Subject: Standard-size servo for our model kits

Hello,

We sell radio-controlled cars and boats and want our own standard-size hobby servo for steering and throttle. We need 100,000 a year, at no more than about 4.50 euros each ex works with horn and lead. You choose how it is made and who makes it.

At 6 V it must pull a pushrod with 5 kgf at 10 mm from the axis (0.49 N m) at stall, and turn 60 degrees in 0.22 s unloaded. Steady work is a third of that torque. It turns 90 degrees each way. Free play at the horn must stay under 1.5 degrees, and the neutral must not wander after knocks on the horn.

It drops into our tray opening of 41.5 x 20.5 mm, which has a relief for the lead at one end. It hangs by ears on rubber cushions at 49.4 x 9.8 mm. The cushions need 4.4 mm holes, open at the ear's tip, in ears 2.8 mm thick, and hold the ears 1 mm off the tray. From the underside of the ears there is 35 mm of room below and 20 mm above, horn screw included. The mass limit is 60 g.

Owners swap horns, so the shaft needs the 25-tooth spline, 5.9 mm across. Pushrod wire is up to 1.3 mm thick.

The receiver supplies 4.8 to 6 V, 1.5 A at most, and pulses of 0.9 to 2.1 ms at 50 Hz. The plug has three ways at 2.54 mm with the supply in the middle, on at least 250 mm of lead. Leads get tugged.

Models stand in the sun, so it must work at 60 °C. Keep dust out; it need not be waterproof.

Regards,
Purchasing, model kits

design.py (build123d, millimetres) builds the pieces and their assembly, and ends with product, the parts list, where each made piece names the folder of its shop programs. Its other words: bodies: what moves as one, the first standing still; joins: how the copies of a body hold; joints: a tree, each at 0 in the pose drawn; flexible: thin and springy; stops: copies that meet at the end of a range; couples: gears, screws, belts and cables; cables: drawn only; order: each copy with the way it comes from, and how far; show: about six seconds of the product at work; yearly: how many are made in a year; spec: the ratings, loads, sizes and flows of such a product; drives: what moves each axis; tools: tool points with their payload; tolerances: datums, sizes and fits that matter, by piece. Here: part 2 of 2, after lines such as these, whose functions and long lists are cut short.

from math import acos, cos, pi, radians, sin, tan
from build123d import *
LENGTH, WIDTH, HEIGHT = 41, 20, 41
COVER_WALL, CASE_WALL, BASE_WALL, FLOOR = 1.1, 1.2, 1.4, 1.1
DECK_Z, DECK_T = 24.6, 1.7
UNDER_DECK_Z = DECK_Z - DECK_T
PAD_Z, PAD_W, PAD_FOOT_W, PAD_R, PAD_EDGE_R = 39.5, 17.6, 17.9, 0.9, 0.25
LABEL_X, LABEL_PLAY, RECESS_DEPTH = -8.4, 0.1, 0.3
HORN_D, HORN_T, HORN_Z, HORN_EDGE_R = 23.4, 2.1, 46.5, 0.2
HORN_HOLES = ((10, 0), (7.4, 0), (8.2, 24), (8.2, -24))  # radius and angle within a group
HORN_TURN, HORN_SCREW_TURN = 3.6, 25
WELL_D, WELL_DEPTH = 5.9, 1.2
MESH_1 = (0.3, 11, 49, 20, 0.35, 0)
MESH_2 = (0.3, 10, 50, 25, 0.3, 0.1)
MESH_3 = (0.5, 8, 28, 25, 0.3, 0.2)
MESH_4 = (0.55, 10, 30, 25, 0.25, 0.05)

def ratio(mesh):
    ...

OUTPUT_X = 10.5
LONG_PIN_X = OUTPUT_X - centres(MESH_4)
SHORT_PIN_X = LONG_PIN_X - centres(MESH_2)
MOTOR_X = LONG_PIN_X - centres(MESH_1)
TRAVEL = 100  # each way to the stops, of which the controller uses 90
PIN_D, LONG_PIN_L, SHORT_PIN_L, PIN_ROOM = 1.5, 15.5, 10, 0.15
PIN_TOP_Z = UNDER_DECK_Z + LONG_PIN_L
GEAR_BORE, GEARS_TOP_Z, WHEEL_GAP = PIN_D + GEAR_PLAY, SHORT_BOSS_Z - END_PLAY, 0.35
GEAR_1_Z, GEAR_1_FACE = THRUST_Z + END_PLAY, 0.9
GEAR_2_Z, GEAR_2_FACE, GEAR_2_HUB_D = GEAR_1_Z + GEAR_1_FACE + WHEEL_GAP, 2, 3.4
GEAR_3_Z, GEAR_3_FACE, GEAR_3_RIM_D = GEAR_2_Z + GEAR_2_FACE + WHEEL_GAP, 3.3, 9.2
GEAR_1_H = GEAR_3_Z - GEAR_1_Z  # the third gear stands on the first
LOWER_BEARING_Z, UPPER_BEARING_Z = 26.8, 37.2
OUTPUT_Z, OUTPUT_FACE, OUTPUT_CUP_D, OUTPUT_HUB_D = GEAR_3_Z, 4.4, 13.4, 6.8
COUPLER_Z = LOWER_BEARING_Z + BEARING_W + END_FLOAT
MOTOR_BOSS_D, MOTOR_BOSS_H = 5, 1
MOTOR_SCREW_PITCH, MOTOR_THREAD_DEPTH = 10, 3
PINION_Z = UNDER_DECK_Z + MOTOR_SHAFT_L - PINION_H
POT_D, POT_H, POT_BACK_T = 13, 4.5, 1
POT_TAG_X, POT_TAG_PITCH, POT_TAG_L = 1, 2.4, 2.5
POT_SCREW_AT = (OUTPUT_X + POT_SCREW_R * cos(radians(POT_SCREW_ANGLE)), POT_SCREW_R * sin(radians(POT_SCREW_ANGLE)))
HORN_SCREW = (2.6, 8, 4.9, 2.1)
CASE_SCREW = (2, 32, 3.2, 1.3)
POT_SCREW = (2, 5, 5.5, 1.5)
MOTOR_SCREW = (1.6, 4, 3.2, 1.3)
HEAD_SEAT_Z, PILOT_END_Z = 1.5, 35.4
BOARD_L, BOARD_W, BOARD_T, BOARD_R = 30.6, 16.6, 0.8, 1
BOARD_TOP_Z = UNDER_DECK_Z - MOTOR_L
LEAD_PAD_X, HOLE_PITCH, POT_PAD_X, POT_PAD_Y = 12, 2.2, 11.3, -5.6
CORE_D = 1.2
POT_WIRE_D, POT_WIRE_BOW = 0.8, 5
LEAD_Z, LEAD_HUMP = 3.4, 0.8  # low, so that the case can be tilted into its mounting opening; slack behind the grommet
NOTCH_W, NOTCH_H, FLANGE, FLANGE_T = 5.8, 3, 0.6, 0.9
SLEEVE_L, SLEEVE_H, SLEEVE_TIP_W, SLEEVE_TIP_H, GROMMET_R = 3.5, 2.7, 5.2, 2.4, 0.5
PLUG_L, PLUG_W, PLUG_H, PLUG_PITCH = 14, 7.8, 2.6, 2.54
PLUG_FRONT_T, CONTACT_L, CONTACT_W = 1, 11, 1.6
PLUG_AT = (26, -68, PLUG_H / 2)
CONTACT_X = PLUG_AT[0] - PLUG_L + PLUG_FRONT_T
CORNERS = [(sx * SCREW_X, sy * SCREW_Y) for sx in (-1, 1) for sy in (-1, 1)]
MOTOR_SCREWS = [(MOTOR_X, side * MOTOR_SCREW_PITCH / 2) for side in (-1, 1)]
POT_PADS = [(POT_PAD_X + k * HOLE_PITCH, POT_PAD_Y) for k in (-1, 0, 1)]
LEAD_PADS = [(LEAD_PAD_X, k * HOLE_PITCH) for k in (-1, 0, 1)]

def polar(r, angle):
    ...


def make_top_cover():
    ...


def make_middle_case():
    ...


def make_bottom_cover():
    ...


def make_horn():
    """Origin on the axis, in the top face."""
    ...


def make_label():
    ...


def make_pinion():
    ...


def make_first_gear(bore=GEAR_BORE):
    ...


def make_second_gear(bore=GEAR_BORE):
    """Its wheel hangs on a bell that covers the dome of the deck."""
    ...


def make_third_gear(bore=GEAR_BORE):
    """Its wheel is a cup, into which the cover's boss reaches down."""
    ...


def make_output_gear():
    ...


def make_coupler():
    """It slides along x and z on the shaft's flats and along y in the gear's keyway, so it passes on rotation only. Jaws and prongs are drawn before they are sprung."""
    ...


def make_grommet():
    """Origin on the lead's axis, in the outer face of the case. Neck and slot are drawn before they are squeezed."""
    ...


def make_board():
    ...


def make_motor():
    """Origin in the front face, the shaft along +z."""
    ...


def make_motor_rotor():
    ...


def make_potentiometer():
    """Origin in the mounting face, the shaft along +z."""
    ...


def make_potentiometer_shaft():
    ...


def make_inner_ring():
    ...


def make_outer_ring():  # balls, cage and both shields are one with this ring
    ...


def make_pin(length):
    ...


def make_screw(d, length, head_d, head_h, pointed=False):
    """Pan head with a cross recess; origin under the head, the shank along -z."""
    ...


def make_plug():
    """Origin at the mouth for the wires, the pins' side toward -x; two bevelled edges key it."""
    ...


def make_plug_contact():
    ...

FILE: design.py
if __name__ == "__main__":
    case_screw, motor_screw, contact = make_screw(*CASE_SCREW), make_screw(*MOTOR_SCREW), make_plug_contact()
    assembly = Compound(children=[
        Location((0, 0, 0)) * make_middle_case(),  # Middle case-1
        Location((0, 0, 0)) * make_top_cover(),  # Top cover-1
        Location((0, 0, 0)) * make_bottom_cover(),  # Bottom cover-1
        Location((LABEL_X, 0, PAD_Z - RECESS_DEPTH)) * make_label(),  # Label-1
        *[Location((*corner, HEAD_SEAT_Z), (180, 0, 0)) * case_screw for corner in CORNERS],  # Case screw
        Location((MOTOR_X, 0, UNDER_DECK_Z)) * make_motor(),  # Motor-1
        Location((MOTOR_X, 0, UNDER_DECK_Z)) * make_motor_rotor(),  # Motor rotor-1
        *[Location((*at, DECK_Z)) * motor_screw for at in MOTOR_SCREWS],  # Motor screw
        Location((MOTOR_X, 0, PINION_Z)) * make_pinion(),  # Pinion-1
        Location((LONG_PIN_X, 0, PIN_TOP_Z - LONG_PIN_L)) * make_pin(LONG_PIN_L),  # Long pin-1
        Location((SHORT_PIN_X, 0, PIN_TOP_Z - SHORT_PIN_L)) * make_pin(SHORT_PIN_L),  # Short pin-1
        Location((LONG_PIN_X, 0, GEAR_1_Z)) * make_first_gear(),  # First gear-1
        Location((SHORT_PIN_X, 0, GEAR_2_Z)) * make_second_gear(),  # Second gear-1
        Location((LONG_PIN_X, 0, GEAR_3_Z)) * make_third_gear(),  # Third gear-1
        Location((OUTPUT_X, 0, OUTPUT_Z)) * make_output_gear(),  # Output gear-1
        Location((OUTPUT_X, 0, LOWER_BEARING_Z)) * make_inner_ring(),  # Lower bearing inner ring-1
        Location((OUTPUT_X, 0, LOWER_BEARING_Z)) * make_outer_ring(),  # Lower bearing outer ring-1
        Location((OUTPUT_X, 0, UPPER_BEARING_Z)) * make_inner_ring(),  # Upper bearing inner ring-1
        Location((OUTPUT_X, 0, UPPER_BEARING_Z)) * make_outer_ring(),  # Upper bearing outer ring-1
        Location((OUTPUT_X, 0, COUPLER_Z)) * make_coupler(),  # Coupler-1
        Location((OUTPUT_X, 0, UNDER_DECK_Z)) * make_potentiometer(),  # Potentiometer-1
        Location((OUTPUT_X, 0, UNDER_DECK_Z)) * make_potentiometer_shaft(),  # Potentiometer shaft-1
        Location((*POT_SCREW_AT, UNDER_DECK_Z - POT_H), (180, 0, 0)) * make_screw(*POT_SCREW),  # Potentiometer screw-1
        Location((0, 0, BOARD_TOP_Z - BOARD_T)) * make_board(),  # Board-1
        Location((LENGTH / 2, 0, LEAD_Z)) * make_grommet(),  # Grommet-1
        Location((OUTPUT_X, 0, HORN_Z), (0, 0, HORN_TURN)) * make_horn(),  # Horn-1
        Location((OUTPUT_X, 0, HORN_Z - WELL_DEPTH), (0, 0, HORN_SCREW_TURN)) * make_screw(*HORN_SCREW, pointed=True),  # Horn screw-1
        Location(PLUG_AT) * make_plug(),  # Plug-1
        *[Location((CONTACT_X, PLUG_AT[1] + k * PLUG_PITCH, PLUG_AT[2])) * contact for k in (1, 0, -1)],  # Plug contact
    ])

# The middle line of the 300 mm lead from the grommet to the plug: x, y, z, heading, slope
LEAD_PATH = [(LENGTH / 2 - BASE_WALL - FLANGE_T, 0, LEAD_Z, 0, 0), (LENGTH / 2 + SLEEVE_L, 0, LEAD_Z, 0, 0),
             (44, -0.7, 2.8, 0, -3), (66, 0.4, 1.6, 7, -3), (92, 5, CORE_D / 2, 10, 0), (104, 6.3, CORE_D / 2, 0, 0),
             (141, -31, CORE_D / 2, -90, 0), (104, PLUG_AT[1], CORE_D / 2, 180, 0), (PLUG_AT[0] + 16, PLUG_AT[1], PLUG_AT[2], 180, 0)]


def lead_core(k):
    """The way of the ground (-1), supply (0) or signal (1) core from its pad to its contact."""
    hump = [LEAD_PAD_X + 2.8, k * (HOLE_PITCH + CORE_D) / 2, LEAD_Z + LEAD_HUMP]
    way = [["case", [*LEAD_PADS[k + 1], BOARD_TOP_Z], [1, 0, 1.2]], ["case", hump, [1, -0.2 * k, 0]]]
    for x, y, z, heading, slope in LEAD_PATH:
        along, across = polar(1, radians(heading)), polar(k * CORE_D, radians(heading + 90))
        way.append(["case", [x + across[0], y + across[1], z], [*along, tan(radians(slope))]])
    return way + [["case", [x, PLUG_AT[1] - k * PLUG_PITCH, PLUG_AT[2]], [-1, 0, 0]] for x in (PLUG_AT[0] + 1, CONTACT_X + CONTACT_L)]


def pot_wire(k):
    """The ground (-1), wiper (0) or 3.3 V (1) wire from its tag to its pad, bowed toward the motor so that the board can be lifted off."""
    tag = [OUTPUT_X + POT_TAG_X, k * POT_TAG_PITCH, UNDER_DECK_Z - POT_H - POT_TAG_L]
    x, y = POT_PADS[k + 1]
    bow = [x - POT_WIRE_BOW, (tag[1] + y) / 2, (tag[2] + BOARD_TOP_Z) / 2]
    return [["case", at, DOWN] for at in (tag, bow, [x, y, BOARD_TOP_Z])]


def upright_hinge(name, x, z, **more):
    return {"name": name, "type": "hinge", "on": "case", "moves": name, "at": [x, 0, z], "axis": [0, 0, 1], **more}


def tapping(screw, pitch):
    return [{"male": True, "d": screw[0], "pitch": -pitch, "from": [0, 0, 0], "to": [0, 0, -screw[1]]}]


BLACK, WHITE = "#323432 plastic", "#f1efe6 plastic"
MOTOR = "brushed three-pole DC motor 17 x 20, 6 V, 12500 rpm, 3.4 mN m and 0.9 A at stall"
POTENTIOMETER = "servo potentiometer 13 mm, 5 kOhm linear, 220 degrees, flatted shaft"
BEARING = "ball bearing MR106ZZ 6 x 10 x 3"
PLUG = "JR-type servo socket, 3 ways at 2.54 mm, 3 A, on a flat lead"
PUSHROD = polar(HORN_HOLES[0][0], radians(HORN_TURN))  # the outer hole, where 5 kgf make the stall torque
PUSHROD_AT = [OUTPUT_X + PUSHROD[0], PUSHROD[1], HORN_Z]
UP, DOWN = [0, 0, 1], [0, 0, -1]

product = {
    "name": "Standard hobby servo with indirect drive",
    "yearly": 100000,
    "pieces": {
        "Top cover": {"folder": "top_cover", "material": "PA6-GF30", "finish": BLACK},
        "Middle case": {"folder": "middle_case", "material": "PA6-GF30", "finish": BLACK},
        "Bottom cover": {"folder": "bottom_cover", "material": "PA6-GF30", "finish": BLACK},
        "Label": {"folder": "label", "material": "PET", "finish": "#1b1f22 plastic"},
        "Horn": {"folder": "horn", "material": "PA6", "finish": BLACK},
        "Pinion": {"folder": "pinion", "material": "brass C360", "finish": "brass"},
        "First gear": {"folder": "first_gear", "material": "acetal (POM)", "finish": WHITE},
        "Second gear": {"folder": "second_gear", "material": "acetal (POM)", "finish": WHITE},  # homopolymer, against the first gear's copolymer
        "Third gear": {"folder": "third_gear", "material": "PA6-GF30", "finish": WHITE},
        "Output gear": {"folder": "output_gear", "material": "PBT-GF30", "finish": WHITE},
        "Coupler": {"folder": "coupler", "material": "acetal (POM)", "finish": WHITE, "flexible": True},
        "Grommet": {"folder": "grommet", "material": "rubber EPDM", "finish": "black rubber"},
        "Board": {"folder": "board", "material": "FR4", "finish": "green plastic"},
        "Motor": {"bought": MOTOR, "material": "steel", "finish": "zinc steel", "grams": 16,
                  "threads": [{"male": False, "d": MOTOR_SCREW[0], "pitch": 0.35, "from": [0, y, 0], "to": [0, y, -MOTOR_THREAD_DEPTH]} for _, y in MOTOR_SCREWS]},
        "Motor rotor": {"bought": MOTOR, "material": "steel", "finish": "steel", "grams": 6},
        "Potentiometer": {"bought": POTENTIOMETER, "finish": "zinc steel", "grams": 2},
        "Potentiometer shaft": {"bought": POTENTIOMETER, "material": "brass", "finish": "brass", "grams": 0.7},
        "Upper bearing inner ring": {"bought": BEARING, "material": "bearing steel 100Cr6", "finish": "steel", "grams": 0.25},
        "Upper bearing outer ring": {"bought": BEARING, "material": "bearing steel 100Cr6", "finish": "steel", "grams": 0.5},
        "Lower bearing inner ring": {"bought": BEARING, "material": "bearing steel 100Cr6", "finish": "steel", "grams": 0.25},
        "Lower bearing outer ring": {"bought": BEARING, "material": "bearing steel 100Cr6", "finish": "steel", "grams": 0.5},
        "Long pin": {"bought": "hardened ground dowel pin 1.5 x 15.5", "material": "bearing steel 100Cr6", "finish": "steel", "grams": 0.21},
        "Short pin": {"bought": "hardened ground dowel pin 1.5 x 10", "material": "bearing steel 100Cr6", "finish": "steel", "grams": 0.14},
        "Case screw": {"bought": "thread-forming screw 2 x 32, small pan head, cross recess", "material": "steel", "finish": "zinc steel", "grams": 0.8, "threads": tapping(CASE_SCREW, 0.7)},
        "Potentiometer screw": {"bought": "thread-forming screw 2 x 5, washer head, cross recess", "material": "steel", "finish": "zinc steel", "grams": 0.3, "threads": tapping(POT_SCREW, 0.7)},
        "Motor screw": {"bought": "ISO7045 M1.6x4", "finish": "blackened steel"},  # bought with a locking patch
        "Horn screw": {"bought": "TAPPING 2.6x8", "finish": "blackened steel"},
        "Plug": {"bought": PLUG, "material": "PA6", "finish": "black plastic", "grams": 0.3},
        "Plug contact": {"bought": PLUG, "material": "phosphor bronze", "finish": "gold", "grams": 0.08},
    },
    "bodies": {
        "case": ["Middle case-1"],
        # The coupler and the potentiometer's shaft turn with the output but float in it
        "output": ["Output gear-1", "Horn-1", "Horn screw-1", "Coupler-1", "Potentiometer shaft-1", "Upper bearing inner ring-1", "Lower bearing outer ring-1"],
        "third gear": ["Third gear-1"],
        "second gear": ["Second gear-1"],
        "first gear": ["First gear-1"],
        "rotor": ["Motor rotor-1", "Pinion-1"],
    },
    "joins": [
        ["Pinion-1", "Motor rotor-1", "press"],
        ["Long pin-1", "Middle case-1", "press"],
        ["Short pin-1", "Middle case-1", "press"],
        ["Lower bearing outer ring-1", "Output gear-1", "press"],
        ["Upper bearing outer ring-1", "Top cover-1", "press"],
        # The two inner rings are only a push fit on their ribs, so that the cover and the gears come off by hand
        ["Lower bearing inner ring-1", "Middle case-1", "press"],
        ["Upper bearing inner ring-1", "Output gear-1", "press"],
        ["Coupler-1", "Potentiometer shaft-1", "clamp"],
        ["Coupler-1", "Output gear-1", "clamp"],
        ["Board-1", "Motor-1", "solder"],
        ["Label-1", "Top cover-1", "glue"],  # self-adhesive
    ],
    "joints": [
        upright_hinge("output", OUTPUT_X, UPPER_BEARING_Z, range=[-TRAVEL, TRAVEL]),
        upright_hinge("third gear", LONG_PIN_X, GEAR_3_Z),
        upright_hinge("second gear", SHORT_PIN_X, GEARS_TOP_Z),
        upright_hinge("first gear", LONG_PIN_X, GEAR_1_Z),
        upright_hinge("rotor", MOTOR_X, UNDER_DECK_Z),
    ],
    "stops": [{"joint": "output", "at": side * TRAVEL, "between": ["Output gear-1", "Top cover-1"]} for side in (-1, 1)],
    "couples": [
        {"follows": "third gear", "drive": "output", "ratio": -ratio(MESH_4), "between": ["Third gear-1", "Output gear-1"]},
        {"follows": "second gear", "drive": "third gear", "ratio": -ratio(MESH_3), "between": ["Second gear-1", "Third gear-1"]},
        {"follows": "first gear", "drive": "second gear", "ratio": -ratio(MESH_2), "between": ["First gear-1", "Second gear-1"]},
        {"follows": "rotor", "drive": "first gear", "ratio": -ratio(MESH_1), "between": ["Pinion-1", "First gear-1"]},
    ],
    # 3.4 mN m x 234 x 0.65 = 0.52 N m at stall, a third of it for steady work; there is no clutch.
    # 12500 rpm / 234 = 320 degrees a second, which drag and speeding up bring to 273 over 60 degrees from rest.
    "drives": [{"joint": "output", "by": ["Motor-1", "Motor rotor-1"], "rated": 0.17, "peak": 0.49, "speed": 273}],
    "tools": [{"on": "Horn-1", "at": PUSHROD_AT, "payload_kg": 5}],  # a pushrod's force at stall, not a weight that is carried
    # Supply: one rail, 4.8 to 6 V and 1.5 A at most, from the receiver through the red and brown cores to J1.
    # Logic: 3.3 V and 5 mA from the regulator U2.
    # Signal: pulses of 0.9 to 2.1 ms at 50 Hz through the orange core to J1 and the controller U1.
    # Motor: 0.9 A at stall from the bridge Q1 to Q4 (4 A); its two tags are soldered in the board at M1, with no wire.
    # Sensor: the potentiometer, by three wires to J2 and U1. There is no brake or stop button: without pulses the bridge is off.
    "cables": [
        *[{"d": CORE_D, "finish": colour, "through": lead_core(k)} for k, colour in ((-1, "#8a5a2b plastic"), (0, "#dc2a24 plastic"), (1, "#f0a040 plastic"))],
        *[{"d": POT_WIRE_D, "finish": colour, "through": pot_wire(k)} for k, colour in ((-1, "brown plastic"), (0, "blue plastic"), (1, "red plastic"))],
    ],
    "order": [
        {"put": ["Middle case-1"]},
        {"put": ["Potentiometer-1", "Potentiometer shaft-1"], "from": DOWN, "travel": 35},
        {"put": ["Potentiometer screw-1"], "from": DOWN, "travel": 25},
        {"group": "motor", "steps": [{"put": ["Motor-1", "Motor rotor-1"]}, {"put": ["Pinion-1"], "from": UP, "travel": 6}]},
        {"put": ["@motor"], "from": DOWN, "travel": 30},
        {"put": ["Motor screw-1", "Motor screw-2"], "from": UP, "travel": 20},
        {"put": ["Board-1"], "from": DOWN, "travel": 10},  # lead and wires are soldered to it first, the motor's tags after
        {"put": ["Grommet-1"], "from": DOWN, "travel": 10},
        {"put": ["Long pin-1", "Short pin-1"], "from": UP, "travel": 18},
        # The gears go in one at a time. Each gets PTFE-filled servo grease in its bore and on its teeth, 0.2 g in all
        {"put": ["First gear-1"], "from": UP, "travel": 18},
        {"put": ["Second gear-1"], "from": UP, "travel": 18},
        {"group": "output", "steps": [
            {"put": ["Output gear-1"]},
            {"put": ["Coupler-1"], "from": DOWN, "travel": 8},
            {"put": ["Lower bearing inner ring-1", "Lower bearing outer ring-1"], "from": DOWN, "travel": 6}]},
        {"put": ["@output"], "from": UP, "travel": 18},  # the flats of the potentiometer's shaft are first set along the case, the lug toward the lead
        {"put": ["Third gear-1"], "from": UP, "travel": 20},
        {"group": "cover", "steps": [
            {"put": ["Top cover-1"]},
            {"put": ["Upper bearing inner ring-1", "Upper bearing outer ring-1"], "from": DOWN, "travel": 15}]},
        {"put": ["@cover"], "from": UP, "travel": 22},
        {"put": ["Bottom cover-1"], "from": DOWN, "travel": 12},
        {"put": [f"Case screw-{k}" for k in (1, 2, 3, 4)], "from": DOWN, "travel": 38},
        {"put": ["Label-1"], "from": UP, "travel": 10},
        {"put": ["Horn-1"], "from": UP, "travel": 10},
        {"put": ["Horn screw-1"], "from": UP, "travel": 14},
        {"put": ["Plug-1", "Plug contact-1", "Plug contact-2", "Plug contact-3"], "from": UP, "travel": 10},  # it comes crimped on the lead
    ],
    "show": [{"move": {"output": angle}, "seconds": seconds} for angle, seconds in ((90, 1), (-90, 1.6), (45, 1.3), (-45, 1.1), (0, 1))],
    # What sets the centres of the motor's mesh is held closer than the rest: the long pin's seat to the motor's pilot, the first gear's bore to its teeth
    "tolerances": {
        "Middle case": {"datums": [[0, WIDTH / 4, UNDER_DECK_Z], [MOTOR_X, 0, UNDER_DECK_Z + MOTOR_BOSS_H], [LONG_PIN_X, 0, DECK_Z]],
                        "features": [{"at": [LONG_PIN_X, 0, DECK_Z], "position": 0.09}]},
        "First gear": {"features": [{"at": [0, 0, GEAR_1_H / 2], "position": 0.04}]},
    },
    "spec": {"grams": 53, "volts": 6, "watts": 5.7, "loads": [
        {"joint": "output", "newton_metres": 0.49},
        {"on": "Horn-1", "newtons": 49, "way": [0, 1, 0], "at": PUSHROD_AT}]},
}
